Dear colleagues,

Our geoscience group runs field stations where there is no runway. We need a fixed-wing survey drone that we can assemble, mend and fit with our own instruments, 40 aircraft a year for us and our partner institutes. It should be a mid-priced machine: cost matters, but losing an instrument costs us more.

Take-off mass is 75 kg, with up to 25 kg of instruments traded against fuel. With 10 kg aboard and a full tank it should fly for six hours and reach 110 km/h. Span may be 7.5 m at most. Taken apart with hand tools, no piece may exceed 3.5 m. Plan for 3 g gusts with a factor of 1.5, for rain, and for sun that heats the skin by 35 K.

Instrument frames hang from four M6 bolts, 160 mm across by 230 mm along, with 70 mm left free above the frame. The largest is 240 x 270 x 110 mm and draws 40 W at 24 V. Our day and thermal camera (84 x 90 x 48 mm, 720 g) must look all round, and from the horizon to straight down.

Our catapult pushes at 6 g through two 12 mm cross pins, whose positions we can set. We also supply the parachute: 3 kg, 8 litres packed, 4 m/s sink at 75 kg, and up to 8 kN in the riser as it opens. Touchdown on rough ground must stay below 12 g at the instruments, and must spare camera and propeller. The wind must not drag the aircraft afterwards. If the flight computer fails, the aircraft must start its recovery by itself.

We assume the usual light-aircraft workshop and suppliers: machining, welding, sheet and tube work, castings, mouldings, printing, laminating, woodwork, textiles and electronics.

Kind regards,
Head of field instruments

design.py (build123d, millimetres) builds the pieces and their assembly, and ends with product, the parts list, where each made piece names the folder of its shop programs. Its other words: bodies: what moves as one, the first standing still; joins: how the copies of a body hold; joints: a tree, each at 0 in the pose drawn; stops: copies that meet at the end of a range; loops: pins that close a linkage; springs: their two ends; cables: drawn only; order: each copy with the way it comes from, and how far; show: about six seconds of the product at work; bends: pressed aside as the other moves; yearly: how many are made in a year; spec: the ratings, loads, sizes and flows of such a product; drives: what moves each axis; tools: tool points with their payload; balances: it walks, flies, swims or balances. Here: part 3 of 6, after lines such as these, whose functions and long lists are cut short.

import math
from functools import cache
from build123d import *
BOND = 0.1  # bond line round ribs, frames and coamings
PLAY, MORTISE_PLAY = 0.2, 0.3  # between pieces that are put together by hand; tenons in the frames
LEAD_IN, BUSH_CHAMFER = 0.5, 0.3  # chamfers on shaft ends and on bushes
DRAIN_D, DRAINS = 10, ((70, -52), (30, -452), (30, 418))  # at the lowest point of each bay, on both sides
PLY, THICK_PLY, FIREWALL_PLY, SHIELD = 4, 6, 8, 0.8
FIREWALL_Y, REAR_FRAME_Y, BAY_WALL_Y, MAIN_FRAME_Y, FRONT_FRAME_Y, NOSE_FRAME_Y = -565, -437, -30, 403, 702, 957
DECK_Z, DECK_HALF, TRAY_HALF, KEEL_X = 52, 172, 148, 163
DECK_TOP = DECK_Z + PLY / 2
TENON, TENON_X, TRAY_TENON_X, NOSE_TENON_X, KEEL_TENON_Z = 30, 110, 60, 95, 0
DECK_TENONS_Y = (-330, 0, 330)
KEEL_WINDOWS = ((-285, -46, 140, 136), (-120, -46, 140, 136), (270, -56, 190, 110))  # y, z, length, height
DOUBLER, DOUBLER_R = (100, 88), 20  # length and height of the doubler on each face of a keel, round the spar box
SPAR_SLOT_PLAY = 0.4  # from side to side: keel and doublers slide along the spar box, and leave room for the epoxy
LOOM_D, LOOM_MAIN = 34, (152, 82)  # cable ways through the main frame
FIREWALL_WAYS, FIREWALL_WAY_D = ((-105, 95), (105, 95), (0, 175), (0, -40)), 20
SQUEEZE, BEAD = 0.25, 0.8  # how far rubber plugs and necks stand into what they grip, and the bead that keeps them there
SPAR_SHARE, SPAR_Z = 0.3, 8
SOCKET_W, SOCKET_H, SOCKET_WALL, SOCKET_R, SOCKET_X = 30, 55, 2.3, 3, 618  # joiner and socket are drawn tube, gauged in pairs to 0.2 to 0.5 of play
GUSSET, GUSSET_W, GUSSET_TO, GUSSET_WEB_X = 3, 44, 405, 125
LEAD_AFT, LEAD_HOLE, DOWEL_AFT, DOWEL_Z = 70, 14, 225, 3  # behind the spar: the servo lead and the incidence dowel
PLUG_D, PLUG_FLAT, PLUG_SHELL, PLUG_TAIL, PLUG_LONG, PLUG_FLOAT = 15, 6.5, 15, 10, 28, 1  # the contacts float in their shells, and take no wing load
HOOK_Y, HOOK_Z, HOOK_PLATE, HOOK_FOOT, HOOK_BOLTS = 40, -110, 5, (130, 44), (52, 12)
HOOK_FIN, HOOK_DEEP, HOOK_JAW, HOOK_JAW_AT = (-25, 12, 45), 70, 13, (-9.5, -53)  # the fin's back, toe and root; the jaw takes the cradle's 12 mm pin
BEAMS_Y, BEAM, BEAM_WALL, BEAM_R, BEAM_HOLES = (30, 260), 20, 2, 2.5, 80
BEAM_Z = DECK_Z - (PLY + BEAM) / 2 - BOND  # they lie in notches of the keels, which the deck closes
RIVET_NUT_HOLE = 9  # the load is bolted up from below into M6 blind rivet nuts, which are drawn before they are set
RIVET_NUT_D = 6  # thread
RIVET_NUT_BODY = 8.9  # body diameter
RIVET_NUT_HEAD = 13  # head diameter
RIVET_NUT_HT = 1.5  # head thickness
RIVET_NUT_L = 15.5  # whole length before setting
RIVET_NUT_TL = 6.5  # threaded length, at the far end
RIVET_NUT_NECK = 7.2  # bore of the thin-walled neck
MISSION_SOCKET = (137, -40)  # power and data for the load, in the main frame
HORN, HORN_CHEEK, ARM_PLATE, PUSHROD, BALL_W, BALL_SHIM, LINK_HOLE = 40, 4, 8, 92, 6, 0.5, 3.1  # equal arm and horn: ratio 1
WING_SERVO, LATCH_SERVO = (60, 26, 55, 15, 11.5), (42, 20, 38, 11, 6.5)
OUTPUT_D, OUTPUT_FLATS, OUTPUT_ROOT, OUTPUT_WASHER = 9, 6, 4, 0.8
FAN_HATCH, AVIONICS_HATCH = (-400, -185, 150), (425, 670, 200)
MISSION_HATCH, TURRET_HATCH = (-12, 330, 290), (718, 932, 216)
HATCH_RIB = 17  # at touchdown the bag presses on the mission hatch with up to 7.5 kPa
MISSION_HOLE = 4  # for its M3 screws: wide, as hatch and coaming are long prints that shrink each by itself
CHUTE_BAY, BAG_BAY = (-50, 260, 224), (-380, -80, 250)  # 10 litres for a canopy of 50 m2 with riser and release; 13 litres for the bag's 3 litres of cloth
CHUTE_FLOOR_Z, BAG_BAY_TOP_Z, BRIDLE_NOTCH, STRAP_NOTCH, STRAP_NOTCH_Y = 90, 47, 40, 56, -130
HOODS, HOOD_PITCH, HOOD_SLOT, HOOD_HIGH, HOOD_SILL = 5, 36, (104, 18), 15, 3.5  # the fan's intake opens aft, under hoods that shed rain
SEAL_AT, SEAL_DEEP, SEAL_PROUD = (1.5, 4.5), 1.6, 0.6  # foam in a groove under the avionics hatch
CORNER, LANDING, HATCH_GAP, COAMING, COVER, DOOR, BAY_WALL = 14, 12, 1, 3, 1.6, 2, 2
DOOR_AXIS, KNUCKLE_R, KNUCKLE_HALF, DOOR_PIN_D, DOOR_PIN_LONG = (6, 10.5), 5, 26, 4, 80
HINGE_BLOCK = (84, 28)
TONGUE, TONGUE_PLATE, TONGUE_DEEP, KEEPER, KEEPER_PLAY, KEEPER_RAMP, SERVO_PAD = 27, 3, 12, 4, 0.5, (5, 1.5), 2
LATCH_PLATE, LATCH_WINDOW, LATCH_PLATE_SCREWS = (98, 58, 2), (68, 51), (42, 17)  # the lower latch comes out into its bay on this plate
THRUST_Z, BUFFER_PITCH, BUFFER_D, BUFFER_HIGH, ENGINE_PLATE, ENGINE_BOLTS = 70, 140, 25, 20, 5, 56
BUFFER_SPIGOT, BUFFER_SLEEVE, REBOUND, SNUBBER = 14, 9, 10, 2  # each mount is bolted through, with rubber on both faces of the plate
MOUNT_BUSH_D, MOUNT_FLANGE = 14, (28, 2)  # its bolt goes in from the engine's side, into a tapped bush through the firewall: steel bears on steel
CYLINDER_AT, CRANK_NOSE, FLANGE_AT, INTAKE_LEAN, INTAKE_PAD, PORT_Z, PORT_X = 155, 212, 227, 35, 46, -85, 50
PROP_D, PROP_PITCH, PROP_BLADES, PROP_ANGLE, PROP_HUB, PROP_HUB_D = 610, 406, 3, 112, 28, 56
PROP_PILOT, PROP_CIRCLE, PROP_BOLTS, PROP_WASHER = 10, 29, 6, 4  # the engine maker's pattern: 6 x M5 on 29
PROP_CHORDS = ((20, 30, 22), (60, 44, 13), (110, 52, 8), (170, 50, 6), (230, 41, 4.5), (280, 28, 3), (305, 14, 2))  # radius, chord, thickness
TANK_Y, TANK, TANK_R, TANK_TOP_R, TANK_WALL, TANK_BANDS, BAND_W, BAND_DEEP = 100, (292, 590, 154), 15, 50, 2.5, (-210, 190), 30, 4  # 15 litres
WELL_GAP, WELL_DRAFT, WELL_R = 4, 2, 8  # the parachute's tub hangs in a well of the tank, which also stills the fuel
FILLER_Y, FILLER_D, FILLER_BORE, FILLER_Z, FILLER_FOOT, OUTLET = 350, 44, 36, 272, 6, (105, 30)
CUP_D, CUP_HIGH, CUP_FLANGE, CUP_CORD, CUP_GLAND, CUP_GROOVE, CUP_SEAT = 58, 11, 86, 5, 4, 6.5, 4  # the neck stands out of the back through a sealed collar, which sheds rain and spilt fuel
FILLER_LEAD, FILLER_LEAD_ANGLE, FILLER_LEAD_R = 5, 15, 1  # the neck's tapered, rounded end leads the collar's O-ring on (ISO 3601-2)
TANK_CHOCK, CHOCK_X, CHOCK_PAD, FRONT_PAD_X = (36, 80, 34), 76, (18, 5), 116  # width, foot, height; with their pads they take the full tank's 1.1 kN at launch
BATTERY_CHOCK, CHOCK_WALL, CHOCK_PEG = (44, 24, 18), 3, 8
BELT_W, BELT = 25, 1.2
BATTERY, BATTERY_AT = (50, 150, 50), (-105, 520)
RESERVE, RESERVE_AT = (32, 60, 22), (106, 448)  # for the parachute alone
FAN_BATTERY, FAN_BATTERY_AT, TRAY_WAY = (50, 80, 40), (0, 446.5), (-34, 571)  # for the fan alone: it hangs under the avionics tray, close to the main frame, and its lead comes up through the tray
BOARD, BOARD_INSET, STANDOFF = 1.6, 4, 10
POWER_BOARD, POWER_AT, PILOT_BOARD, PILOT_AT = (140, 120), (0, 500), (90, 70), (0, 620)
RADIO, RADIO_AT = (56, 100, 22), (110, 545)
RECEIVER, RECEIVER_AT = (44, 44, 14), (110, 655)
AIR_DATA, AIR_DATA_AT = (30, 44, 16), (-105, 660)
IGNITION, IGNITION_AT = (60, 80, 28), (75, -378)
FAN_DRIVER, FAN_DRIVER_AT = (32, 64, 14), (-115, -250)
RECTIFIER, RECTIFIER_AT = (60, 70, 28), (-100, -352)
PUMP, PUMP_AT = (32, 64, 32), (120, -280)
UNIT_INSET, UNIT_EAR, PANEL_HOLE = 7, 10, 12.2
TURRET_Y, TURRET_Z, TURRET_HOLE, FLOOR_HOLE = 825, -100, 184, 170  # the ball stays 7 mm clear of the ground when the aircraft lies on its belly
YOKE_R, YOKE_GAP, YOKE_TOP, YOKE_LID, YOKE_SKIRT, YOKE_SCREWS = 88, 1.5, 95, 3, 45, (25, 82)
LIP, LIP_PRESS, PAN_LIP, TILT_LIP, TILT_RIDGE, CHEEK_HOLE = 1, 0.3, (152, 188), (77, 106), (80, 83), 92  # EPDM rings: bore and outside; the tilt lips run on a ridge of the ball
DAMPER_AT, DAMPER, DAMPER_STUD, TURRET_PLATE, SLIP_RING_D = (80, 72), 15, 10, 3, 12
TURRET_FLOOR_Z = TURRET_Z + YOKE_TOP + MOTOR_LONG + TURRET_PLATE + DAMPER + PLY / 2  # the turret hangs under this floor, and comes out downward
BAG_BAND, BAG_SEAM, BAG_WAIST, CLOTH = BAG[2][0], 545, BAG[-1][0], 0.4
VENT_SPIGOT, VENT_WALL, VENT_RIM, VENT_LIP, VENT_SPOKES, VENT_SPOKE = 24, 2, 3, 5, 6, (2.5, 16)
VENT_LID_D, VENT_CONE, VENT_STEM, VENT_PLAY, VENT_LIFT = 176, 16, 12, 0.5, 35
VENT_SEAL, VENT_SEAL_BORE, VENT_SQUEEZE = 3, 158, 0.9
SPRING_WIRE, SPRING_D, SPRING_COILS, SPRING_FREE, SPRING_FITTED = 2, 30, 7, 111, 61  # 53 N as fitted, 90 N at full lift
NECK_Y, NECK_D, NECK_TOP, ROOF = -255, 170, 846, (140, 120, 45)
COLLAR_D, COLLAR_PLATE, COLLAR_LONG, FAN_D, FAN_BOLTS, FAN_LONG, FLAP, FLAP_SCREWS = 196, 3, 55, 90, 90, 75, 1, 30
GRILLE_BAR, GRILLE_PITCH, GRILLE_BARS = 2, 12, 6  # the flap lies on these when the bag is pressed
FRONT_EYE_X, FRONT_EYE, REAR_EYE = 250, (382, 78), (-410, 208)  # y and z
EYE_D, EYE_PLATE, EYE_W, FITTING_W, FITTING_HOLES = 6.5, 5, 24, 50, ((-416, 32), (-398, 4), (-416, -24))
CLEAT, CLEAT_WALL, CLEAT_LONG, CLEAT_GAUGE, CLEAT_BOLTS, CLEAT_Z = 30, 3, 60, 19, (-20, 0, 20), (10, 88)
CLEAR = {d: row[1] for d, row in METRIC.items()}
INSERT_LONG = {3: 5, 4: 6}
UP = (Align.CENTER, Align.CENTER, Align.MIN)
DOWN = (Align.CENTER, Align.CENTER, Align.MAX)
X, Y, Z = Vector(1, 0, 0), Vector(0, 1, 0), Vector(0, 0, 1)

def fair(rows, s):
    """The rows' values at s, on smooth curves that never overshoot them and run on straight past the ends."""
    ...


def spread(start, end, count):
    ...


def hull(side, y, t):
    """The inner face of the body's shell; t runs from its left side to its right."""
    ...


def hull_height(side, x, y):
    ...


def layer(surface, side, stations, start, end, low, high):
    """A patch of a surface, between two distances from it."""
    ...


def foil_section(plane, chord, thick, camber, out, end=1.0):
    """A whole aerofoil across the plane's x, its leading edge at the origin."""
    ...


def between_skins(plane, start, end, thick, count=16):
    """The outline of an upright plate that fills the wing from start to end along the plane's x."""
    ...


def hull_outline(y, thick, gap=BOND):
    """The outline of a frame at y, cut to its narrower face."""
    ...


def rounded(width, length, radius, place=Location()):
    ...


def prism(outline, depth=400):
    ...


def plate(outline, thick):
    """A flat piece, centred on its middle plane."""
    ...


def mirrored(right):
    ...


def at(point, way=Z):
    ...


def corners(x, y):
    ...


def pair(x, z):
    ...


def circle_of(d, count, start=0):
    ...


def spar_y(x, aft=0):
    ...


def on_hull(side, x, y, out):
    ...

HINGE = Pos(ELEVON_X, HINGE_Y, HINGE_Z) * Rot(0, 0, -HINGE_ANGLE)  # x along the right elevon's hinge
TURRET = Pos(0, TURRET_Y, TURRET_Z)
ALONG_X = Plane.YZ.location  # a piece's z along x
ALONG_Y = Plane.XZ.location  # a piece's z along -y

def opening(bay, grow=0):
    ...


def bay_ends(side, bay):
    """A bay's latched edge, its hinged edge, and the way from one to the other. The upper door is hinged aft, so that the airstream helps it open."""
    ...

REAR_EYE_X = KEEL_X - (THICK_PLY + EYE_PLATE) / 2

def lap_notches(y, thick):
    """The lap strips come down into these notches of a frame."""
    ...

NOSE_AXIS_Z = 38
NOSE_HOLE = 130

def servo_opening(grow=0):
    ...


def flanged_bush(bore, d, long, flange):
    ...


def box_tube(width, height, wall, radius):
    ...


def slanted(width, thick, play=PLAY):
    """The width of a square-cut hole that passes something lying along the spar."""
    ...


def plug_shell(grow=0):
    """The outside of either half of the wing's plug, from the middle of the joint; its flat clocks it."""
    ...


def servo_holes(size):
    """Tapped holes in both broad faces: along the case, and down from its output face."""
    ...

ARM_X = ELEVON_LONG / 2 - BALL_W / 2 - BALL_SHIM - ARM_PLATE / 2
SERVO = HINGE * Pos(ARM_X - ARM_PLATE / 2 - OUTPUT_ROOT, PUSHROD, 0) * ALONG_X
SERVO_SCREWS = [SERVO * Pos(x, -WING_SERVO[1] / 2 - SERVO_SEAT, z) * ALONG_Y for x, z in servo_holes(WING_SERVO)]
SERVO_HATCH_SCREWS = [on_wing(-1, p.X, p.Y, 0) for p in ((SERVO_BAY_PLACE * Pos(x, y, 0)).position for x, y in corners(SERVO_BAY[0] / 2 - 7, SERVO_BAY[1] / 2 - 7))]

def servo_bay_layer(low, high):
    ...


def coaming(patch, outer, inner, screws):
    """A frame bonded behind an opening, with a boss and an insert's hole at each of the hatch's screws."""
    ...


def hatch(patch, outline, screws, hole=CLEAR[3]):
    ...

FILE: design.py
def make_right_servo_hatch():
    length, thick, height, offset, _ = WING_SERVO
    with BuildPart() as pad:
        with Locations(SERVO * Pos(offset - length / 2, -thick / 2, -height / 2) * ALONG_Y):
            Box(length, height, 12, align=UP)
        add(servo_bay_layer(-12, 0.7), mode=Mode.INTERSECT)
    with BuildPart() as cover:
        add(hatch(servo_bay_layer, servo_opening(-HATCH_GAP / 2), SERVO_HATCH_SCREWS))
        add(pad.part)
        with Locations(*SERVO_SCREWS):
            Cylinder(CLEAR[3] / 2, 20, mode=Mode.SUBTRACT)
            Cylinder(3.2, 20, align=UP, mode=Mode.SUBTRACT)
        with Locations(HINGE * Pos(ARM_X, PUSHROD - 1, -20)):  # the arm comes out here
            Box(ARM_PLATE + 3, 40, 20, mode=Mode.SUBTRACT)
    return cover.part


def make_left_servo_hatch():
    return mirrored(make_right_servo_hatch())


def make_wing_socket():
    with BuildPart() as socket:
        add(plug_shell())
        Cylinder(4 + PLUG_FLOAT, 8 + PLUG_FLOAT, align=UP, mode=Mode.SUBTRACT)
        with Locations((0, 0, 8)):  # its sprung contacts meet the plug's nose
            Cylinder(3, PLUG_FLOAT, align=UP)
    return socket.part


def make_wing_plug():
    with BuildPart() as plug:
        add(plug_shell())
        Cylinder(4, 16)
        chamfer(plug.edges().sort_by(Axis.Z)[0], 1)
    return plug.part


# ---------------------------------------------------------------- frames and floors, all

def mortises(spots, width, height):
    with BuildSketch() as holes:
        with Locations(*spots):
            Rectangle(width + MORTISE_PLAY, height + MORTISE_PLAY)
    return holes.sketch


def deck_frame(y, cleat, window):
    """What the rear and main frames share: mortises for deck and keels, the bolts of the bridle's cleats, and a window below the deck."""
    with BuildSketch() as holes:
        add(mortises(pair(TENON_X, DECK_Z), TENON, PLY))
        add(mortises(pair(KEEL_X, KEEL_TENON_Z), THICK_PLY, TENON))
        add(lap_notches(y, THICK_PLY))
        with Locations(*[spot for z in CLEAT_BOLTS for spot in pair(cleat.position.X - CLEAT_GAUGE, cleat.position.Z + z)]):
            Circle(CLEAR[5] / 2)
        with Locations((0, -55)):
            RectangleRounded(window, 150, 40)
    return holes.sketch


def make_rear_frame():
    with BuildSketch() as outline:
        add(hull_outline(REAR_FRAME_Y, THICK_PLY))
        add(deck_frame(REAR_FRAME_Y, REAR_CLEAT, 240), mode=Mode.SUBTRACT)
        with Locations((0, 152)):
            RectangleRounded(200, 134, 40, mode=Mode.SUBTRACT)
    return plate(outline.sketch, THICK_PLY)


def make_main_frame():
    with BuildSketch() as outline:
        add(between_skins(Plane.XZ.offset(-MAIN_FRAME_Y), FRONT_EYE_X + 25, KEEL_X - 20, THICK_PLY + 1))  # ears in the wing's root blend
        mirror(about=Plane.YZ)
        add(hull_outline(MAIN_FRAME_Y, THICK_PLY))
        add(deck_frame(MAIN_FRAME_Y, FRONT_CLEAT, 230), mode=Mode.SUBTRACT)
        with Locations(*pair(*LOOM_MAIN)):
            Circle(LOOM_D / 2, mode=Mode.SUBTRACT)
        with Locations(MISSION_SOCKET):
            Circle(PANEL_HOLE / 2, mode=Mode.SUBTRACT)
        add(mortises(pair(TRAY_TENON_X, DECK_Z), TENON, PLY), mode=Mode.SUBTRACT)
        with Locations((0, 152)):
            RectangleRounded(200, 130, 50, mode=Mode.SUBTRACT)
    return plate(outline.sketch, THICK_PLY)


def make_front_frame():
    with BuildSketch() as outline:
        add(hull_outline(FRONT_FRAME_Y, PLY))
        add(lap_notches(FRONT_FRAME_Y, PLY), mode=Mode.SUBTRACT)
        add(mortises(pair(TRAY_TENON_X, DECK_Z) + pair(TENON_X, TURRET_FLOOR_Z), TENON, PLY), mode=Mode.SUBTRACT)
        with Locations((0, 122)):
            RectangleRounded(190, 100, 40, mode=Mode.SUBTRACT)
        with Locations((0, -18)):
            RectangleRounded(220, 70, 25, mode=Mode.SUBTRACT)
    return plate(outline.sketch, PLY)


def make_nose_frame():
    with BuildSketch() as outline:
        add(hull_outline(NOSE_FRAME_Y, THICK_PLY))
        add(mortises(pair(NOSE_TENON_X, TURRET_FLOOR_Z), TENON, PLY), mode=Mode.SUBTRACT)
        with Locations((0, NOSE_AXIS_Z)):
            Circle(NOSE_HOLE / 2, mode=Mode.SUBTRACT)
    return plate(outline.sketch, THICK_PLY)


BUFFER_AT = [(x, THRUST_Z + z) for x, z in corners(BUFFER_PITCH / 2, BUFFER_PITCH / 2)]


def firewall(y, thick, gap):
    with BuildSketch() as outline:
        add(hull_outline(y, thick, gap))
        with Locations(*BUFFER_AT):
            Circle(MOUNT_BUSH_D / 2 + BOND, mode=Mode.SUBTRACT)
        with Locations(*FIREWALL_WAYS):
            Circle(FIREWALL_WAY_D / 2, mode=Mode.SUBTRACT)
    return plate(outline.sketch, thick)


SHIELD_Y = FIREWALL_Y - (FIREWALL_PLY + SHIELD) / 2


def make_firewall():
    return firewall(FIREWALL_Y, FIREWALL_PLY, BOND)


def make_heat_shield():
    return firewall(SHIELD_Y, SHIELD, 1)


def make_mount_bush():
    """Tapped M6, and bonded in with its flange on the firewall's front face."""
    return flanged_bush(6, MOUNT_BUSH_D, FIREWALL_PLY + SHIELD, MOUNT_FLANGE)


def grommet(hole, wall, long, bead=0):
    with BuildPart() as bush:
        Cylinder(hole / 2 + wall, wall / 2, align=UP)
        Cylinder(hole / 2 + SQUEEZE * wall / 2.5, long, align=DOWN)
        if bead:
            with Locations((0, 0, -long)):
                Cone(hole / 2 - bead, hole / 2 + bead, wall, align=DOWN)
        Cylinder(hole / 2 - wall, 40, mode=Mode.SUBTRACT)
    return bush.part


def make_firewall_grommet():
    return grommet(FIREWALL_WAY_D, 2.5, FIREWALL_PLY + SHIELD + PLAY, BEAD)


DECK_REAR, DECK_FRONT = REAR_FRAME_Y + THICK_PLY / 2, MAIN_FRAME_Y - THICK_PLY / 2
DECK_UNDER = DECK_Z - PLY / 2
STRAPS_Y = (TANK_Y + TANK_BANDS[0], TANK_Y + TANK_BANDS[-1])


def spar_slot():
    """Fits round the socket and both gussets, where the spar box passes a keel or a doubler; filled epoxy closes the slanted gaps."""
    with BuildSketch() as slot:
        Rectangle(slanted(GUSSET_W, THICK_PLY, SPAR_SLOT_PLAY), SOCKET_H + 2 * GUSSET + SPAR_SLOT_PLAY)
        Rectangle(2 * GUSSET_W, SOCKET_H - SPAR_SLOT_PLAY, mode=Mode.SUBTRACT)
        Rectangle(slanted(SOCKET_W, THICK_PLY, SPAR_SLOT_PLAY), SOCKET_H)
        with Locations((0, SOCKET_H / 2 + GUSSET)):  # passes the wing lock's nut
            Rectangle(15, 9)
    return slot.sketch


def make_keel_doubler():
    """Bonded to the keel's face, under the deck and all round the spar box: it takes the swept spar's twist into the keel."""
    with BuildSketch() as outline:
        with Locations((0, DECK_UNDER - SPAR_Z)):
            Rectangle(*DOUBLER, align=(Align.CENTER, Align.MAX))
        fillet(outline.vertices().group_by(Axis.Y)[0], DOUBLER_R)
        add(spar_slot(), mode=Mode.SUBTRACT)
    return plate(outline.sketch, THICK_PLY)

def make_keel():
    def belly(y):
        return hull_height(-1, KEEL_X + THICK_PLY / 2, y) + BOND

    with BuildSketch() as outline:
        with BuildLine():
            Spline([(y, belly(y)) for y in spread(DECK_REAR, DECK_FRONT, 18)])
            Polyline((DECK_FRONT, belly(DECK_FRONT)), (DECK_FRONT, DECK_UNDER), (DECK_REAR, DECK_UNDER), (DECK_REAR, belly(DECK_REAR)))
        make_face()
        with Locations((DECK_REAR, KEEL_TENON_Z), (DECK_FRONT, KEEL_TENON_Z)):
            Rectangle(2 * THICK_PLY, TENON)
        with Locations(*[(y, DECK_UNDER) for y in DECK_TENONS_Y]):
            Rectangle(TENON, 2 * PLY)
        with Locations((spar_y(KEEL_X), SPAR_Z)):
            add(spar_slot(), mode=Mode.SUBTRACT)
        for y, z, long, high in KEEL_WINDOWS:
            with Locations((y, z)):
                RectangleRounded(long, high, 30, mode=Mode.SUBTRACT)
        with Locations(*FITTING_HOLES):
            Circle(CLEAR[5] / 2, mode=Mode.SUBTRACT)
        with Locations(*[(y, BEAM_Z - BEAM / 2) for y in BEAMS_Y]):
            Rectangle(BEAM + MORTISE_PLAY, 2 * BEAM, align=(Align.CENTER, Align.MIN), mode=Mode.SUBTRACT)
        with Locations(*[(HOOK_Y + y, HOOK_Z + z) for y, z in corners(*HOOK_BOLTS)]):
            Circle(CLEAR[5] / 2, mode=Mode.SUBTRACT)
    return plate(outline.sketch, THICK_PLY)


def make_catapult_hook():
    """Bonded and bolted to a keel. Its jaw opens aft: the cradle pushes it with 2.2 kN, and falls behind at the rail's end."""
    back, toe, root = HOOK_FIN
    with BuildSketch() as outline:
        RectangleRounded(*HOOK_FOOT, 10)
        Polygon((back, -HOOK_FOOT[1] / 2), (back, -HOOK_DEEP), (toe, -HOOK_DEEP), (root, -HOOK_FOOT[1] / 2), align=None)
        with Locations((back, HOOK_JAW_AT[1])):
            SlotCenterToCenter(2 * (HOOK_JAW_AT[0] - back), HOOK_JAW, mode=Mode.SUBTRACT)
        fillet(outline.vertices().filter_by(lambda v: v.Y < 1 - HOOK_DEEP or v.X == back), 3)
        with Locations(*corners(*HOOK_BOLTS)):
            Circle(CLEAR[5] / 2, mode=Mode.SUBTRACT)
    return plate(outline.sketch, HOOK_PLATE)


BEAM_LONG = 2 * KEEL_X + THICK_PLY - 2 * MORTISE_PLAY


def make_mission_beam():
    with BuildPart() as beam:
        extrude(box_tube(BEAM, BEAM, BEAM_WALL, BEAM_R), amount=BEAM_LONG / 2, both=True)
        with Locations(*pair(BEAM_HOLES, 0)):
            Cylinder(RIVET_NUT_HOLE / 2, BEAM, align=DOWN, mode=Mode.SUBTRACT)  # the upper wall stays whole, so no bolt reaches the tank
    return beam.part


def make_rivet_nut_nut():
    with BuildPart() as nut:
        Cylinder(RIVET_NUT_HEAD / 2, RIVET_NUT_HT, align=(Align.CENTER, Align.CENTER, Align.MIN))
        Cylinder(RIVET_NUT_BODY / 2, RIVET_NUT_L - RIVET_NUT_HT, align=(Align.CENTER, Align.CENTER, Align.MAX))
        chamfer(nut.faces().sort_by(Axis.Z)[0].edges(), 0.4)
        with Locations((0, 0, (RIVET_NUT_HT - RIVET_NUT_L) / 2 - 0.3)):
            with PolarLocations(RIVET_NUT_BODY / 2, 24):  # straight knurl
                Box(0.3, 0.06 * RIVET_NUT_BODY, RIVET_NUT_L - RIVET_NUT_HT - 0.6, mode=Mode.SUBTRACT)
        Cylinder(RIVET_NUT_D / 2, 3 * RIVET_NUT_L, mode=Mode.SUBTRACT)
        with Locations((0, 0, RIVET_NUT_HT - RIVET_NUT_L + RIVET_NUT_TL)):  # the neck that folds
            Cylinder(RIVET_NUT_NECK / 2, RIVET_NUT_L, align=(Align.CENTER, Align.CENTER, Align.MIN), mode=Mode.SUBTRACT)
    return nut.part


def unit_screws(size, place):
    return [(place[0], place[1] + way * (size[1] / 2 - UNIT_INSET)) for way in (1, -1)]


def board_screws(size, place=(0, 0)):
    return [(place[0] + x, place[1] + y) for x, y in corners(size[0] / 2 - BOARD_INSET, size[1] / 2 - BOARD_INSET)]


def ear_screws(size, place=(0, 0)):
    """Two in each ear of the radio, one in each of a smaller unit's."""
    if size == RADIO:
        return board_screws((size[0], size[1] + 2 * UNIT_EAR), place)
    return [(place[0], place[1] + way * (size[1] / 2 + UNIT_EAR - BOARD_INSET)) for way in (1, -1)]


DECK_UNITS = ((IGNITION, IGNITION_AT), (FAN_DRIVER, FAN_DRIVER_AT), (RECTIFIER, RECTIFIER_AT), (PUMP, PUMP_AT))
TRAY_UNITS = ((RADIO, RADIO_AT), (RECEIVER, RECEIVER_AT), (AIR_DATA, AIR_DATA_AT))
STANDOFF_AT = board_screws(POWER_BOARD, POWER_AT) + board_screws(PILOT_BOARD, PILOT_AT) + [spot for unit in TRAY_UNITS + DECK_UNITS for spot in ear_screws(*unit)]
FAN_AT = [(x, NECK_Y + y) for x, y in corners(FAN_BOLTS / 2, FAN_BOLTS / 2)]
DECK_WAY = (-146, -345)  # the lead of the airbag door's latch
# A chock's origin lies on the floor under its face, and its foot runs along -y
TANK_CHOCKS = [Pos(x, y, DECK_TOP) for x, y in pair(CHOCK_X, TANK_Y - TANK[1] / 2 - CHOCK_PAD[1])]
BATTERY_CHOCKS = [Pos(*BATTERY_AT, DECK_TOP) * Rot(0, 0, turn) * Pos(0, -BATTERY[1] / 2 - PLAY, 0) for turn in (0, 180)]


def chock_pegs(size):
    """Two along a long foot, or across a short one."""
    width, foot, _ = size
    return [(0, -foot * share) for share in (0.2, 0.8)] if foot > width else pair(width / 4, -foot / 2)


def peg_holes(size, places):
    return [(place * Pos(x, y, -DECK_TOP)).position for place in places for x, y in chock_pegs(size)]


def chock(size):
    """An angle with two cheeks, bonded and pegged to a floor."""
    width, foot, high = size
    with BuildPart() as block:
        with BuildSketch(Plane.YZ):
            Polygon((0, 0), (0, high - 1), (-1, high), (-CHOCK_WALL, high), (-foot, CHOCK_WALL), (-foot, 0), align=None)
        extrude(amount=width / 2, both=True)
        with Locations((0, -CHOCK_WALL, CHOCK_WALL)):
            Box(width - 2 * CHOCK_WALL, foot, high, align=(Align.CENTER, Align.MAX, Align.MIN), mode=Mode.SUBTRACT)
        with Locations(*chock_pegs(size)):
            Cylinder(CHOCK_PEG / 2, PLY - LEAD_IN, align=DOWN)
    return block.part


def make_tank_chock():
    return chock(TANK_CHOCK)


def make_battery_chock():
    return chock(BATTERY_CHOCK)


def make_tank_pad():
    return plate(rounded(TANK_CHOCK[0], CHOCK_PAD[0], 2), CHOCK_PAD[1])


def make_deck():
    with BuildSketch() as outline:
        with Locations((0, DECK_REAR)):
            Rectangle(2 * DECK_HALF, DECK_FRONT - DECK_REAR, align=(Align.CENTER, Align.MIN))
        with Locations(*pair(TENON_X, DECK_REAR), *pair(TENON_X, DECK_FRONT)):
            Rectangle(TENON, 2 * THICK_PLY)
        add(mortises([spot for y in DECK_TENONS_Y for spot in pair(KEEL_X, y)], THICK_PLY, TENON), mode=Mode.SUBTRACT)
        add(mortises(pair(TENON_X, BAY_WALL_Y), TENON, PLY), mode=Mode.SUBTRACT)
        with Locations(*[spot for y in STRAPS_Y for spot in pair(TANK[0] / 2 - BAND_DEEP + 1.5, y)]):
            Rectangle(4, BELT_W + 2, mode=Mode.SUBTRACT)
        with Locations((0, NECK_Y)):
            Circle(FAN_D / 2, mode=Mode.SUBTRACT)
        with Locations(*FAN_AT):
            Circle(CLEAR[4] / 2, mode=Mode.SUBTRACT)
        with Locations(*[spot for spot in STANDOFF_AT if spot[1] < MAIN_FRAME_Y]):
            Circle(CLEAR[3] / 2, mode=Mode.SUBTRACT)
        with Locations(DECK_WAY):
            Circle(LEAD_HOLE / 2, mode=Mode.SUBTRACT)
        with Locations(*peg_holes(TANK_CHOCK, TANK_CHOCKS)):
            Circle((CHOCK_PEG + MORTISE_PLAY) / 2, mode=Mode.SUBTRACT)
        with Locations((0, 50), (0, 200), (0, 335)):
            RectangleRounded(200, 100, 30, mode=Mode.SUBTRACT)
        with Locations(*pair(REAR_EYE_X, DECK_REAR)):  # the rear bridle fittings pass here
            Rectangle(EYE_PLATE + MORTISE_PLAY, 2 * FITTING_W + MORTISE_PLAY, mode=Mode.SUBTRACT)
    return plate(outline.sketch, PLY)


def make_bay_wall():
    with BuildSketch() as outline:
        add(hull_outline(BAY_WALL_Y, PLY))
        with Locations((0, DECK_UNDER)):
            Rectangle(2 * KEEL_X - THICK_PLY - PLAY, 300, align=(Align.CENTER, Align.MAX), mode=Mode.INTERSECT)
        with Locations(*pair(TENON_X, DECK_UNDER)):
            Rectangle(TENON, 2 * PLY)
        with Locations((0, -66)):
            RectangleRounded(240, 160, 50, mode=Mode.SUBTRACT)
    return plate(outline.sketch, PLY)


def make_avionics_tray():
    rear, front = MAIN_FRAME_Y + THICK_PLY / 2, FRONT_FRAME_Y - PLY / 2
    with BuildSketch() as outline:
        with Locations((0, rear)):
            Rectangle(2 * TRAY_HALF, front - rear, align=(Align.CENTER, Align.MIN))
        with Locations(*pair(TRAY_TENON_X, rear)):
            Rectangle(TENON, 2 * THICK_PLY)
        with Locations(*pair(TRAY_TENON_X, front)):
            Rectangle(TENON, 2 * PLY)
        with Locations(*[spot for spot in STANDOFF_AT if spot[1] > MAIN_FRAME_Y]):
            Circle(CLEAR[3] / 2, mode=Mode.SUBTRACT)
        with Locations(*[(x + hand * (size[0] / 2 + 1.5), y) for size, (x, y) in ((BATTERY, BATTERY_AT), (RESERVE, RESERVE_AT), (FAN_BATTERY, FAN_BATTERY_AT)) for hand in (1, -1)]):
            Rectangle(4, BELT_W + 2, mode=Mode.SUBTRACT)
        with Locations(TRAY_WAY):
            Circle(LEAD_HOLE / 2, mode=Mode.SUBTRACT)
        with Locations(*peg_holes(BATTERY_CHOCK, BATTERY_CHOCKS)):
            Circle((CHOCK_PEG + MORTISE_PLAY) / 2, mode=Mode.SUBTRACT)
    return plate(outline.sketch, PLY)


DAMPERS_AT = [(x, TURRET_Y + y) for x, y in corners(*DAMPER_AT)]


def make_turret_floor():
    rear, front = FRONT_FRAME_Y + PLY / 2, NOSE_FRAME_Y - THICK_PLY / 2
    with BuildSketch() as outline:
        Polygon((-154, rear), (154, rear), (116, front), (-116, front), align=None)
        with Locations(*pair(TENON_X, rear)):
            Rectangle(TENON, 2 * PLY)
        with Locations(*pair(NOSE_TENON_X, front)):
            Rectangle(TENON, 2 * THICK_PLY)
        with Locations((0, TURRET_Y)):
            Circle(FLOOR_HOLE / 2, mode=Mode.SUBTRACT)
        with Locations(*DAMPERS_AT):
            Circle(CLEAR[4] / 2, mode=Mode.SUBTRACT)
    return plate(outline.sketch, PLY)


# ---------------------------------------------------------------- hatches, bays and doors, all

def bay_layer(side, bay):
    """Gives patches of the body's skin round a bay."""
    return lambda low, high: layer(hull, side, spread(bay[0] - 50, bay[1] + 50, 24), 0.19, 0.81, low, high)


def hatch_screws(side, bay):
    rear, front, width = bay
    return [on_hull(side, hand * (width / 2 - inset), y, 0) for hand in (1, -1) for inset, y in ((9, rear + 9), (7, (rear + front) / 2), (9, front - 9))]


def body_coaming(side, bay):
    return coaming(bay_layer(side, bay), opening(bay, LANDING), opening(bay, -LANDING - 2), hatch_screws(side, bay))


def body_hatch(side, bay, hole=CLEAR[3]):
    return hatch(bay_layer(side, bay), opening(bay, -HATCH_GAP), hatch_screws(side, bay), hole)


def make_fan_coaming():
    return body_coaming(1, FAN_HATCH)


def seal_layer(low, high):
    with BuildPart() as band:
        add(bay_layer(1, AVIONICS_HATCH)(low, high))
        add(prism(opening(AVIONICS_HATCH, -SEAL_AT[0])), mode=Mode.INTERSECT)
        add(prism(opening(AVIONICS_HATCH, -SEAL_AT[1])), mode=Mode.SUBTRACT)
    return band.part


def make_avionics_coaming():
    with BuildPart() as frame:
        add(body_coaming(1, AVIONICS_HATCH))
        add(seal_layer(-SEAL_DEEP, 2), mode=Mode.SUBTRACT)
    return frame.part


def make_avionics_seal():
    return seal_layer(-SEAL_DEEP, SEAL_PROUD)


def make_mission_coaming():
    return body_coaming(-1, MISSION_HATCH)


def make_turret_coaming():
    with BuildPart() as frame:
        add(body_coaming(-1, TURRET_HATCH))
        with Locations((0, TURRET_Y, 0)):  # the hatch's well and the pan lip pass here
            Cylinder(PAN_LIP[1] / 2 + LEAD_IN, 400, mode=Mode.SUBTRACT)
    return frame.part


def make_mission_hatch():
    rear, front, width = MISSION_HATCH
    with BuildPart() as cover:
        add(bay_layer(-1, MISSION_HATCH)(-HATCH_RIB, COVER / 2))
        with BuildSketch() as ribs:
            with Locations((0, (rear + front) / 2)):
                with GridLocations(0, (front - rear) / 4, 1, 3):
                    Rectangle(width - 3 * LANDING, COVER)
                Rectangle(COVER, front - rear - 3 * LANDING)
        extrude(ribs.sketch, amount=-400, mode=Mode.INTERSECT)
        add(body_hatch(-1, MISSION_HATCH, MISSION_HOLE))
        with Locations(*[(x, rear + 2 * LANDING + DRAIN_D, 0) for x in (DRAIN_D, -DRAIN_D)]):
            Cylinder(DRAIN_D / 2, 600, mode=Mode.SUBTRACT)
    return cover.part


def make_turret_hatch():
    """Its well rises round the turret to the pan lip; what gets into the well runs out below."""
    with BuildPart() as well:
        with Locations(TURRET * Pos(0, 0, YOKE_TOP + LIP_PRESS)):
            Cylinder(TURRET_HOLE / 2 + COVER, YOKE_TOP, align=DOWN)
        add(bay_layer(-1, TURRET_HATCH)(COVER / 2, 80), mode=Mode.SUBTRACT)
    with BuildPart() as cover:
        add([body_hatch(-1, TURRET_HATCH), well.part])
        with Locations((0, TURRET_Y, 0)):
            Cylinder(TURRET_HOLE / 2, 400, mode=Mode.SUBTRACT)
    return cover.part


def make_fan_hatch():
    """The fan draws its air here; in flight the body's warm air leaves here."""
    wide, long = HOOD_SLOT

    def hoods(width, length, aft, low, high):
        with BuildSketch() as outlines:
            with Locations((0, (FAN_HATCH[0] + FAN_HATCH[1]) / 2 - aft)):
                with GridLocations(0, HOOD_PITCH, 1, HOODS):
                    RectangleRounded(width, length, 2)
        with BuildPart() as solids:
            add(bay_layer(1, FAN_HATCH)(low, high))
            extrude(outlines.sketch, amount=400, mode=Mode.INTERSECT)
        return solids.part

    with BuildPart() as cover:
        add(body_hatch(1, FAN_HATCH))
        add(hoods(wide + 2 * COVER, long + 2 * COVER, 0, COVER / 2, HOOD_HIGH))
        add(hoods(wide, long, 0, -2, HOOD_HIGH - COVER), mode=Mode.SUBTRACT)
        add(hoods(wide - 4, long / 2, long / 2, HOOD_SILL, HOOD_HIGH - 1.5 * COVER), mode=Mode.SUBTRACT)
    return cover.part


FILLER = Pos(0, FILLER_Y, FILLER_Z)
CUP_MIDDLE = FILLER * Pos(0, 0, -CUP_SEAT - CUP_HIGH / 2)


def make_filler_cup():
    """A collar, bonded under the back and standing through it; the O-ring in its groove closes on the tank's neck."""
    with BuildPart() as cup:
        add(bay_layer(1, (FILLER_Y - CUP_D / 2, FILLER_Y + CUP_D / 2))(-BOND - COAMING, -BOND))
        with Locations(CUP_MIDDLE):
            Cylinder(CUP_FLANGE / 2, 100, mode=Mode.INTERSECT)
            Cylinder(CUP_D / 2 - PLAY, CUP_HIGH)
            Cylinder(FILLER_D / 2 + 1, 100, mode=Mode.SUBTRACT)
            Cylinder(FILLER_D / 2 + CUP_GLAND, CUP_GROOVE, mode=Mode.SUBTRACT)
    return cup.part


def make_filler_seal():
    with BuildPart() as seal:
        Torus((FILLER_D + CUP_GLAND) / 2, CUP_CORD / 2)
    return seal.part


SWITCHES = STOP_SWITCH, MASTER_SWITCH = [on_hull(1, 0, AVIONICS_HATCH[0] + ahead, 0) for ahead in (40, 150)]


def make_avionics_hatch():
    with BuildPart() as cover:
        add(body_hatch(1, AVIONICS_HATCH))
        with Locations(*[switch * Pos(0, 0, 0.75) for switch in SWITCHES]):
            Cylinder(12, 3.5)
            Cylinder(PANEL_HOLE / 2, 10, mode=Mode.SUBTRACT)
    return cover.part


def door_axis(side, bay):
    _, hinged, way = bay_ends(side, bay)
    return Vector(0, hinged + way * DOOR_AXIS[0], hull_height(side, 0, hinged) + side * DOOR_AXIS[1])


def latch_place(side, bay):
    """The latch servo's output face; its z points out of the body."""
    latched, _, way = bay_ends(side, bay)
    z = hull_height(side, 0, latched) - side * (TONGUE_DEEP + OUTPUT_ROOT)
    return Plane((0, latched + way * (LANDING - BAY_WALL - SERVO_PAD - LATCH_SERVO[1] / 2), z), X * way, Z * side).location


def latch_screws(side, bay):
    inward = Y * bay_ends(side, bay)[2]
    return [at((latch_place(side, bay) * Pos(x, 0, z)).position + inward * (LATCH_SERVO[1] / 2 + SERVO_PAD + BAY_WALL), inward) for x, z in servo_holes(LATCH_SERVO)]


def tongue_way(side, bay):
    """The room that the tongue swings through."""
    with BuildPart() as room:
        with Locations(latch_place(side, bay) * Pos(9, side * 15, OUTPUT_ROOT + TONGUE_PLATE / 2)):
            Box(42, 12, TONGUE_PLATE + 2)
    return room.part


def latch_pad(side, bay, thick):
    """What the latch servo's case lies on."""
    length, case, height, offset, _ = LATCH_SERVO
    with BuildPart() as pad:
        with Locations(latch_place(side, bay) * Pos(offset - length / 2, side * (case + thick) / 2, -height / 2)):
            Box(length, thick, height)
    return pad.part


def bay_frame(side, bay, inner_z, floor):
    """The walls of a bay, with the flange that its door lands on and the fixed half of the hinge."""
    patch, axis = bay_layer(side, bay), door_axis(side, bay)
    _, hinged, way = bay_ends(side, bay)
    with BuildPart() as walls:
        extrude(opening(bay, BAY_WALL - LANDING).moved(Pos(0, 0, inner_z)), amount=abs(hull_height(side, 0, 0) - inner_z) + 5, dir=Z * side)
        add(patch(-1, 50), mode=Mode.SUBTRACT)
    with BuildSketch() as flange:
        add(opening(bay, LANDING))
        add(rounded(HINGE_BLOCK[0] + 24, 2 * HINGE_BLOCK[1] + 24, 8, Pos(0, hinged)))
    with BuildPart() as block:
        with Locations((0, hinged + way * HINGE_BLOCK[1] / 2, axis.Z - side * (KNUCKLE_R + 0.4 + 10))):
            Box(*HINGE_BLOCK, 20)
        add(patch(-40, -1), mode=Mode.SUBTRACT)
    with BuildPart() as frame:
        add(patch(-BOND - COAMING, -BOND))
        add(prism(flange.sketch), mode=Mode.INTERSECT)
        add([walls.part, block.part])
        extrude(opening(bay, -LANDING).moved(Pos(0, 0, inner_z + side * (BAY_WALL if floor else -1))), amount=260, dir=Z * side, mode=Mode.SUBTRACT)
        with Locations(axis + Y * way * 15 - Z * side * (KNUCKLE_R + 1)):  # the open door rests here
            Box(HINGE_BLOCK[0], 13, 2)
        with Locations(axis - Z * side * 3):
            Box(2 * KNUCKLE_HALF, 2 * KNUCKLE_R, 6)
        with Locations(Pos(axis) * ALONG_X):
            Cylinder(KNUCKLE_R, 2 * KNUCKLE_HALF)
            Cylinder(DOOR_PIN_D / 2 + BOND / 2, 2 * KNUCKLE_HALF, mode=Mode.SUBTRACT)
    return frame.part


def door(side, bay):
    """A bay's door as it lies when shut, with two hinge arms and the keeper for the tongue."""
    patch, axis, latch = bay_layer(side, bay), door_axis(side, bay), latch_place(side, bay).position
    latched, _, way = bay_ends(side, bay)
    ledge, post = latch.Z + side * (OUTPUT_ROOT - KEEPER_PLAY), latch.Y + way * (TONGUE + 2)
    with BuildPart() as arms:
        with Locations(*[Pos(axis + X * hand * (KNUCKLE_HALF + 7.3)) * Rot(0, 0, 90 - 90 * way) for hand in (1, -1)]):
            with Locations(ALONG_X):
                Cylinder(KNUCKLE_R, 14)
            Box(14, 32, 2 * KNUCKLE_R, align=(Align.CENTER, Align.MAX, Align.CENTER))
            with Locations((0, -DOOR_AXIS[0] - HATCH_GAP - 1, -side * 10)):
                Box(14, 24, 20, align=(Align.CENTER, Align.MAX, Align.CENTER))
        add(patch(-40, 1), mode=Mode.SUBTRACT)
        with Locations(Pos(axis) * ALONG_X):
            Cylinder(DOOR_PIN_D / 2 + 0.15, 200, mode=Mode.SUBTRACT)
    with BuildPart() as leaf:
        add(patch(-0.05, DOOR - 0.05))
        add(prism(opening(bay, -HATCH_GAP)), mode=Mode.INTERSECT)
        add(arms.part)
        skin = hull_height(side, 0, latched + way * 34) + side * 0.8
        with BuildSketch(Plane.YZ):
            Polygon(*[(post + way * y, z) for y, z in ((0, skin), (0, ledge), (-9, ledge), (-9, ledge - side * KEEPER), (4, ledge - side * KEEPER), (14, skin))], align=None)
        extrude(amount=11, both=True)
        with BuildSketch(Plane.XZ.offset(-post)):  # the tongue rides up this ramp
            Polygon((way * (11 - KEEPER_RAMP[0]), ledge), (way * 11, ledge), (way * 11, ledge - side * KEEPER_RAMP[1]), align=None)
        extrude(amount=9, dir=Y * -way, mode=Mode.SUBTRACT)
    return leaf.part


def make_parachute_tub():
    with BuildPart() as tub:
        add([bay_frame(1, CHUTE_BAY, CHUTE_FLOOR_Z, True), latch_pad(1, CHUTE_BAY, SERVO_PAD + 1)])
        add(tongue_way(1, CHUTE_BAY), mode=Mode.SUBTRACT)
        with Locations(*latch_screws(1, CHUTE_BAY)):
            Cylinder(CLEAR[3] / 2, 12, mode=Mode.SUBTRACT)
    return tub.part


# On the inside of the airbag bay's rear wall; its z points into the bay
LATCH_WALL = Plane((0, BAG_BAY[0] + LANDING, latch_place(-1, BAG_BAY).position.Z + LATCH_SERVO[2] + 2 - LATCH_WINDOW[1] / 2), X, Y).location
LATCH_PLATE_AT = [LATCH_WALL * Pos(x, y, 0) for x, y in corners(*LATCH_PLATE_SCREWS)]


def make_airbag_bay():
    with BuildPart() as bay:
        add(bay_frame(-1, BAG_BAY, BAG_BAY_TOP_Z, False))
        with Locations(LATCH_WALL):  # servo and tongue pass through this window
            Box(*LATCH_WINDOW, 2 * BAY_WALL + 1, mode=Mode.SUBTRACT)
        with Locations(*LATCH_PLATE_AT):
            Cylinder(4.5, 8, align=DOWN)
            Cylinder(2, 20, mode=Mode.SUBTRACT)
    return bay.part


def make_latch_plate():
    width, height, thick = LATCH_PLATE
    with BuildPart() as piece:
        with BuildSketch(Plane(LATCH_WALL)):
            RectangleRounded(width, height, 5)
        extrude(amount=thick)
        add(latch_pad(-1, BAG_BAY, SERVO_PAD + BAY_WALL + 1))
        add(tongue_way(-1, BAG_BAY), mode=Mode.SUBTRACT)
        with Locations(*LATCH_PLATE_AT, *latch_screws(-1, BAG_BAY)):
            Cylinder(CLEAR[3] / 2, 12, mode=Mode.SUBTRACT)
        with Locations(*latch_screws(-1, BAG_BAY)):
            Cylinder(3.2, thick, align=UP, mode=Mode.SUBTRACT)
    return piece.part


def notched_door(side, bay, y, notch):
    with BuildPart() as leaf:
        add(door(side, bay))
        with BuildSketch():
            with Locations(*pair(bay[2] / 2, y)):
                RectangleRounded(2 * LANDING + 10, notch, 4)
        extrude(amount=side * 400, mode=Mode.SUBTRACT)
    return leaf.part


def make_parachute_door():
    """The stowed bridle's legs go in through its notches."""
    return notched_door(1, CHUTE_BAY, (CHUTE_BAY[0] + CHUTE_BAY[1]) / 2, BRIDLE_NOTCH)


def make_airbag_door():
    """The stowed bag's straps go in through its notches."""
    return notched_door(-1, BAG_BAY, STRAP_NOTCH_Y, STRAP_NOTCH)


def make_door_pin():
    with BuildPart() as pin:
        Cylinder(DOOR_PIN_D / 2, DOOR_PIN_LONG)
    return pin.part


# ---------------------------------------------------------------- bag inlet and vents

COLLAR_OD = NECK_D - 0.1
VENT_OD = NECK_D + 0.2  # the sleeve is drawn tight over it


def make_bag_collar():
    with BuildPart() as collar:
        Cylinder(COLLAR_D / 2, COLLAR_PLATE, align=DOWN)
        Cylinder(COLLAR_OD / 2, COLLAR_LONG, align=DOWN)
        chamfer(collar.edges().filter_by(GeomType.CIRCLE).sort_by(Axis.Z)[0], 1)
        with Locations((0, 0, -COLLAR_PLATE)):
            Cylinder(COLLAR_OD / 2 - 2.5, COLLAR_LONG, align=DOWN, mode=Mode.SUBTRACT)
        Cylinder(FAN_D / 2, 20, mode=Mode.SUBTRACT)
        Box(12, FAN_D + 4, COLLAR_PLATE, align=DOWN)  # bridge for the flap
        with GridLocations(0, GRILLE_PITCH, 1, GRILLE_BARS):
            Box(FAN_D + 4, GRILLE_BAR, COLLAR_PLATE, align=DOWN)
        with Locations(*corners(FAN_BOLTS / 2, FAN_BOLTS / 2)):
            Cylinder(6, 11, align=DOWN)
            Cylinder(2.5, 30, mode=Mode.SUBTRACT)
        with Locations((0, FLAP_SCREWS), (0, -FLAP_SCREWS)):
            Cylinder(CLEAR[3] / 2, 20, mode=Mode.SUBTRACT)
    return collar.part


def flap_piece(outline, thick):
    with BuildSketch() as holed:
        add(outline)
        with Locations((0, FLAP_SCREWS), (0, -FLAP_SCREWS)):
            Circle(CLEAR[3] / 2, mode=Mode.SUBTRACT)
    return plate(holed.sketch, thick)


def make_valve_flap():
    with BuildSketch() as outline:
        Circle(FAN_D / 2 + 8)
    return flap_piece(outline.sketch, FLAP)


FLAP_BAR = 2


def make_flap_bar():
    return flap_piece(rounded(12, FAN_D - 6, 4), FLAP_BAR)


def make_band_clamp():
    with BuildPart() as clamp:
        Cylinder(NECK_D / 2 + CLOTH + 0.7, 12)
        with Locations((NECK_D / 2 + CLOTH + 5, 0, 0)):
            Box(10, 22, 12)
            with Locations(ALONG_Y):
                Cylinder(4, 34)
        Cylinder(NECK_D / 2 + CLOTH - 0.1, 12, mode=Mode.SUBTRACT)
    return clamp.part


# A vent's z points out of the bag, from the end of its sleeve
LID_Z, STEM_END = VENT_LIP - VENT_SQUEEZE + VENT_SEAL, -VENT_RIM - SPRING_FITTED
SPRING_PILOT = SPRING_D - 2 * SPRING_WIRE - 1


def make_vent_seat():
    """A spigot with a lip for the lid's seal; its spokes carry the stem's guide and the spring's seat."""
    thick, deep = VENT_SPOKE
    bore, cup = VENT_OD / 2 - VENT_WALL, SPRING_D / 2 + 1.5
    with BuildPart() as seat:
        with Locations((0, 0, VENT_LIP)):
            Cylinder(VENT_OD / 2, VENT_SPIGOT + VENT_LIP, align=DOWN)
        chamfer(seat.edges().filter_by(GeomType.CIRCLE).sort_by(Axis.Z)[0], LEAD_IN)
        Cylinder(VENT_LID_D / 2, VENT_RIM - 1, align=UP)  # the sleeve ends against this rim
        Cylinder(bore, 4 * VENT_SPIGOT, mode=Mode.SUBTRACT)
        Cylinder(cup + thick, deep, align=DOWN)
        with PolarLocations((bore + cup + 1) / 2, VENT_SPOKES):
            Box(bore - cup, thick, deep, align=DOWN)
        with Locations((0, 0, -VENT_RIM)):
            Cylinder(cup, deep, align=DOWN, mode=Mode.SUBTRACT)
            Cylinder(SPRING_PILOT / 2, VENT_RIM, align=DOWN)
        with Locations((0, 0, STEM_END + VENT_RIM + VENT_LIFT)):  # the retainer stops on the guide's end
            Cylinder(VENT_STEM / 2 + thick, VENT_LIFT + VENT_RIM, align=UP)
        Cylinder((VENT_STEM + VENT_PLAY) / 2, 2 * SPRING_FITTED, mode=Mode.SUBTRACT)
    return seat.part


def make_vent_lid():
    rim, foot, stem, apex = VENT_LID_D / 2, VENT_SEAL_BORE / 2, VENT_STEM / 2, LID_Z + VENT_CONE
    with BuildPart() as lid:
        with BuildSketch(Plane.XZ):
            Polygon((0, STEM_END), (stem - LEAD_IN, STEM_END), (stem, STEM_END + LEAD_IN), (stem, apex - VENT_WALL), (stem + VENT_WALL, apex), (foot, LID_Z), (rim, LID_Z), (rim, LID_Z + VENT_WALL), (foot, LID_Z + VENT_WALL),
                    (stem + VENT_WALL, apex + COVER), (0, apex + COVER), align=None)
        revolve(axis=Axis.Z)
        with Locations((0, 0, STEM_END)):
            Cylinder(2.5, INSERT_LONG[4] + 2, align=UP, mode=Mode.SUBTRACT)
    return lid.part


def make_vent_seal():
    with BuildSketch() as outline:
        Circle(VENT_LID_D / 2)
        Circle(VENT_SEAL_BORE / 2, mode=Mode.SUBTRACT)
    return plate(outline.sketch, VENT_SEAL)


def make_vent_spring():
    return ring(SPRING_D - 2 * SPRING_WIRE, SPRING_D, SPRING_FITTED)


def make_vent_retainer():
    """Screwed to the stem's end, with the spring on its rim."""
    with BuildPart() as retainer:
        Cylinder(SPRING_D / 2 + 1, VENT_RIM, align=DOWN)
        fillet(retainer.edges().sort_by(Axis.Z)[0], 1.5)
        Cylinder(SPRING_PILOT / 2, VENT_RIM, align=UP)
        Cylinder((VENT_STEM + VENT_PLAY) / 2, VENT_RIM, align=UP, mode=Mode.SUBTRACT)
        Cylinder(CLEAR[4] / 2, 10, mode=Mode.SUBTRACT)
    return retainer.part


def make_fan_duct():
    with BuildPart() as duct:
        with BuildSketch():
            RectangleRounded(FAN_BOLTS + 14, FAN_BOLTS + 14, 7)
            with Locations(*corners(FAN_BOLTS / 2, FAN_BOLTS / 2)):
                Circle(CLEAR[4] / 2, mode=Mode.SUBTRACT)
        extrude(amount=3)
        Cylinder(FAN_D / 2 + 2, FAN_LONG, align=UP)
        Cylinder(FAN_D / 2, FAN_LONG, align=UP, mode=Mode.SUBTRACT)
        with Locations((0, 0, 6)):
            Cylinder(20, 42, align=UP)  # the motor, on three vanes
            with PolarLocations(FAN_D / 4 + 0.5, 3):
                Box(FAN_D / 2, 2, 26, align=UP)
        with Locations((0, 0, 38)):
            Cylinder(2.54, 10, align=UP, mode=Mode.SUBTRACT)
    return duct.part


def make_fan_rotor():
    with BuildPart() as rotor:
        with Locations((0, 0, 38.1)):
            Cylinder(2.5, 12, align=UP)
        with Locations((0, 0, 48.2)):
            Cylinder(20, 26, align=UP)
        fillet(rotor.edges().sort_by(Axis.Z)[-1], 8)
        with Locations((0, 0, 57)):
            with PolarLocations(31, 7):
                Box(24.5, 20, 1.5, rotation=(40, 0, 0))
    return rotor.part


# ---------------------------------------------------------------- engine and propeller

INTAKE = Pos(0, -CYLINDER_AT, 0) * Rot(0, INTAKE_LEAN, 0) * Pos(0, 0, INTAKE_PAD)
INTAKE_BOLTS, PORT_BOLTS, SILENCER_D, SILENCER_LONG = 24, 22, 70, 160
ENGINE_BOLTS_AT = corners(ENGINE_BOLTS / 2, ENGINE_BOLTS / 2)


def make_engine_plate():
    with BuildSketch() as outline:
        Circle(ENGINE_BOLTS)
        for angle in (45, -45):
            SlotCenterToCenter(BUFFER_PITCH * math.sqrt(2), BUFFER_D + 3, rotation=angle)
        Circle(24, mode=Mode.SUBTRACT)
        with Locations(*ENGINE_BOLTS_AT):
            Circle(CLEAR[6] / 2, mode=Mode.SUBTRACT)
        with Locations(*corners(BUFFER_PITCH / 2, BUFFER_PITCH / 2)):
            Circle(BUFFER_SPIGOT / 2, mode=Mode.SUBTRACT)
    return plate(outline.sketch, ENGINE_PLATE)


def make_engine():
    """An air-cooled two-stroke with its cylinder hanging down and a generator round the front of its shaft; it runs aft from its mounting face."""
    with BuildPart() as engine:
        with BuildSketch():
            Polygon((0, 0), (52, 0), (52, -52), (34, -62), (34, -112), (43, -120), (43, -188), (24, -198), (22, -CRANK_NOSE), (0, -CRANK_NOSE), align=None)
        revolve(axis=Axis.Y)
        with Locations((0, -CYLINDER_AT, -30)):
            Cylinder(30, 134, align=DOWN)
            Box(66, 62, 26, align=DOWN)
            with Locations(*[(0, 0, -34 - 9 * k) for k in range(12)]):  # cooling fins
                add(plate(rounded(90, 90, 24), 3))
            with Locations((0, 0, -130)):
                Cylinder(10, 36, align=DOWN)  # spark plug in its cap
        with Locations((PORT_X / 2, -CYLINDER_AT, PORT_Z)):
            Box(PORT_X, 2 * PORT_BOLTS + 12, 24)
        with Locations(INTAKE):
            Box(40, 2 * INTAKE_BOLTS + 12, 30, align=DOWN)
            Cylinder(10, 12, align=DOWN, mode=Mode.SUBTRACT)
            with Locations((0, INTAKE_BOLTS), (0, -INTAKE_BOLTS)):
                Cylinder(2.5, 14, align=DOWN, mode=Mode.SUBTRACT)  # M5
        with Locations(Pos(PORT_X, -CYLINDER_AT, PORT_Z) * ALONG_X):
            Cylinder(9, 20, align=DOWN, mode=Mode.SUBTRACT)
            with Locations((PORT_BOLTS, 0), (-PORT_BOLTS, 0)):
                Cylinder(2.5, 14, align=DOWN, mode=Mode.SUBTRACT)  # M5
        with Locations(ALONG_Y):
            with Locations(*ENGINE_BOLTS_AT):
                Cylinder(3, 16, align=UP, mode=Mode.SUBTRACT)  # M6
            with Locations((0, 0, 20)):
                Cylinder(8.54, CRANK_NOSE, align=UP, mode=Mode.SUBTRACT)
    return engine.part


def make_crankshaft():
    with BuildPart() as shaft:
        with Locations(ALONG_Y):
            with Locations((0, 0, 20.1)):
                Cylinder(8.5, FLANGE_AT - 21, align=UP)
            with Locations((0, 0, FLANGE_AT)):
                Cylinder(22, FLANGE_AT - CRANK_NOSE - 0.2, align=DOWN)
                Cylinder(PROP_PILOT / 2, PROP_HUB + PROP_WASHER, align=UP)
                with Locations(*circle_of(PROP_CIRCLE, PROP_BOLTS, PROP_ANGLE)):
                    Cylinder(2.5, 12, align=DOWN, mode=Mode.SUBTRACT)  # M5
    return shaft.part

def make_silencer():
    with BuildPart() as silencer:
        with Locations(ALONG_X):
            Box(2 * PORT_BOLTS + 12, 24, 6, align=UP)
            Cylinder(12, 40, align=UP)
        with Locations((20 + SILENCER_D / 2, 0, 20)):
            add(silencer_can())
            with Locations(Pos(0, 0, 25 - SILENCER_LONG / 2) * Rot(110, 0, 0)):  # tail pipe
                Cylinder(11, 52, align=UP)
                Cylinder(10, 52, align=UP, mode=Mode.SUBTRACT)
        with Locations(ALONG_X):
            Cylinder(9, 40, align=UP, mode=Mode.SUBTRACT)
            with Locations((PORT_BOLTS, 0), (-PORT_BOLTS, 0)):
                Cylinder(CLEAR[5] / 2, 6, align=UP, mode=Mode.SUBTRACT)
                with Locations((0, 0, 6)):
                    Cylinder(5.5, 100, align=UP, mode=Mode.SUBTRACT)  # tubes for the screws
    return silencer.part


def silencer_can():
    with BuildPart() as can:
        Cylinder(SILENCER_D / 2, SILENCER_LONG)
        fillet(can.edges().filter_by(GeomType.CIRCLE), 12)
    return can.part


THROTTLE_Z, FILTER_Z = 26, 52


def make_throttle_body():
    with BuildPart() as body:
        Box(40, 2 * INTAKE_BOLTS + 12, 6, align=UP)
        Cylinder(15, FILTER_Z + 12, align=UP)
        with Locations((-12, 0, THROTTLE_Z)):
            Box(42, 24, 34, align=(Align.MAX, Align.CENTER, Align.CENTER))  # its servo
        Cylinder(10, FILTER_Z + 12, align=UP, mode=Mode.SUBTRACT)
        with Locations(Pos(0, 0, THROTTLE_Z) * ALONG_X):
            Cylinder(2.54, 28, mode=Mode.SUBTRACT)
        with Locations((0, INTAKE_BOLTS), (0, -INTAKE_BOLTS)):
            Cylinder(CLEAR[5] / 2, 6, align=UP, mode=Mode.SUBTRACT)
    return body.part


def make_butterfly():
    with BuildPart() as butterfly:
        Cylinder(9.85, 1)
        with Locations(ALONG_X):
            Cylinder(2.5, 27.8)
    return butterfly.part


def make_air_filter():
    with BuildPart() as can:
        with Locations((0, 0, 12)):
            Cylinder(36, 46, align=UP)
        fillet(can.edges().filter_by(GeomType.CIRCLE), 8)
        Cylinder(19, 14, align=UP)
        with Locations((0, 0, 2)):  # its band clamp
            Cylinder(19.6, 8, align=UP)
            with Locations((22, 0, 0)):
                Box(8, 18, 8, align=UP)
        Cylinder(15 - 2 * SQUEEZE, 40, align=UP, mode=Mode.SUBTRACT)
    return can.part


def make_propeller():
    """Its z points aft: each blade's leading edge leans toward the engine, and it pushes."""
    sections = []
    for radius in spread(PROP_CHORDS[0][0], PROP_D / 2, 12):
        chord, thick = fair(PROP_CHORDS, radius)
        pitch = min(math.degrees(math.atan(PROP_PITCH / (2 * math.pi * radius))), 30) * min(radius / 70, 1)
        sections.append(foil_section(Plane(Pos(radius, 0, 0) * Rot(-pitch, 0, 0) * Pos(0, 0.4 * chord, 0)), chord, thick / chord, 0, 0))
    with BuildPart() as propeller:
        Cylinder(PROP_HUB_D / 2, PROP_HUB, rotation=(0, 0, 60))
        with PolarLocations(0, PROP_BLADES):
            add(Solid.make_loft(sections))
        Cylinder(PROP_PILOT / 2 + 0.05, PROP_HUB, mode=Mode.SUBTRACT)
        with Locations(*circle_of(PROP_CIRCLE, PROP_BOLTS)):
            Cylinder(CLEAR[5] / 2, PROP_HUB, mode=Mode.SUBTRACT)
    return propeller.part


def make_propeller_washer():
    with BuildSketch() as outline:
        Circle(PROP_HUB_D / 2 - 4)
        Circle(PROP_PILOT / 2 + 0.15, mode=Mode.SUBTRACT)
        with Locations(*circle_of(PROP_CIRCLE, PROP_BOLTS)):
            Circle(CLEAR[5] / 2, mode=Mode.SUBTRACT)
    return plate(outline.sketch, PROP_WASHER)


def rubber_buffer(d, high, thread, stud):
    with BuildPart() as buffer:
        Cylinder(d / 2, high, align=UP)
        Cylinder(thread / 2, stud, align=DOWN)
        with Locations((0, 0, high)):
            Cylinder(thread / 2, thread + 2, align=DOWN, mode=Mode.SUBTRACT)
    return buffer.part


def make_engine_buffer():
    """Rubber bonded on a steel sleeve, which the bolt draws tight against the firewall's bush."""
    with BuildPart() as buffer:
        Cylinder(BUFFER_D / 2, BUFFER_HIGH, align=UP)
        Cylinder(BUFFER_SPIGOT / 2, BUFFER_HIGH + ENGINE_PLATE, align=UP)
        Cylinder(BUFFER_SLEEVE / 2, BUFFER_HIGH + ENGINE_PLATE + REBOUND, align=UP)
        Cylinder(3.1, 100, mode=Mode.SUBTRACT)
    return buffer.part


def make_rebound_buffer():
    return ring(BUFFER_SLEEVE, BUFFER_D, REBOUND)


def make_snubbing_washer():
    return ring(6.4, BUFFER_D, SNUBBER)


def make_turret_damper():
    return rubber_buffer(DAMPER, DAMPER, 4, DAMPER_STUD)


# ---------------------------------------------------------------- tank, battery and boxed units, all

def tank_section(deep):
    with BuildSketch() as section:
        Rectangle(TANK[0] - 2 * deep, TANK[2] - 2 * deep)
        fillet(section.vertices().group_by(Axis.Y)[-1], TANK_TOP_R - deep)
        fillet(section.vertices().group_by(Axis.Y)[0], TANK_R + 1 - deep)
    return section.sketch


def filler_neck(wall):
    """The neck's outside, or what lies that far inside it, standing on the tank's middle plane."""
    radius, top, angle = FILLER_D / 2 - wall, FILLER_Z - DECK_TOP - TANK[2] / 2 - wall, math.radians(FILLER_LEAD_ANGLE)
    lead = FILLER_LEAD - wall * (1 - math.tan(angle / 2))
    with BuildPart() as neck:
        with BuildSketch(Plane.XZ) as profile:
            Polygon((0, 0), (radius, 0), (radius, top - lead), (radius - lead * math.tan(angle), top), (0, top), align=None)
            if wall < FILLER_LEAD_R:
                fillet([corner for corner in profile.vertices() if corner.X > radius / 2 and corner.Y > top / 2], FILLER_LEAD_R - wall)
        revolve(axis=Axis.Z)
    return neck.part


def tank_solid(wall):
    """The tank's outside, or what lies that far inside it; its origin is its middle."""
    width, length, height = TANK
    reach = BAND_W / 2 + 2 * (BAND_DEEP + 1)
    stations = ((-reach, wall - 1), (-BAND_W / 2, wall + BAND_DEEP), (BAND_W / 2, wall + BAND_DEEP), (reach, wall - 1))
    with BuildPart() as groove:
        Box(width + 10, 2 * reach - 1, height + 10)
        loft([Plane.XZ.offset(y) * tank_section(deep) for y, deep in stations], ruled=True, mode=Mode.SUBTRACT)
    with BuildPart() as well:
        floor = Pos(0, -TANK_Y, CHUTE_FLOOR_Z - WELL_GAP - wall - DECK_TOP - height / 2)
        extrude(opening(CHUTE_BAY, BAY_WALL - LANDING + WELL_GAP + wall).moved(floor), amount=height, taper=-WELL_DRAFT)
        fillet(well.edges().group_by(Axis.Z)[0], WELL_GAP / 2 + wall)
    with BuildPart() as tank:
        extrude(Plane.XZ * tank_section(wall), amount=length / 2 - wall, both=True)
        fillet(tank.edges().filter_by(Axis.Y, reverse=True), TANK_R - wall)
        add(well.part, mode=Mode.SUBTRACT)
        fillet(tank.edges(Select.NEW), WELL_R - wall)
        with Locations(*[(0, y, 0) for y in TANK_BANDS]):  # grooves that stiffen it and seat its straps
            add(groove.part, mode=Mode.SUBTRACT)
        with Locations((0, FILLER_Y - TANK_Y, 0)):
            add(filler_neck(wall))
        fillet(tank.edges(Select.NEW), FILLER_FOOT + wall)
    return tank.part


OUTLET_AT = Pos(OUTLET[0], -TANK[1] / 2, OUTLET[1] - TANK[2] / 2) * ALONG_Y
OUTLET_D = 10
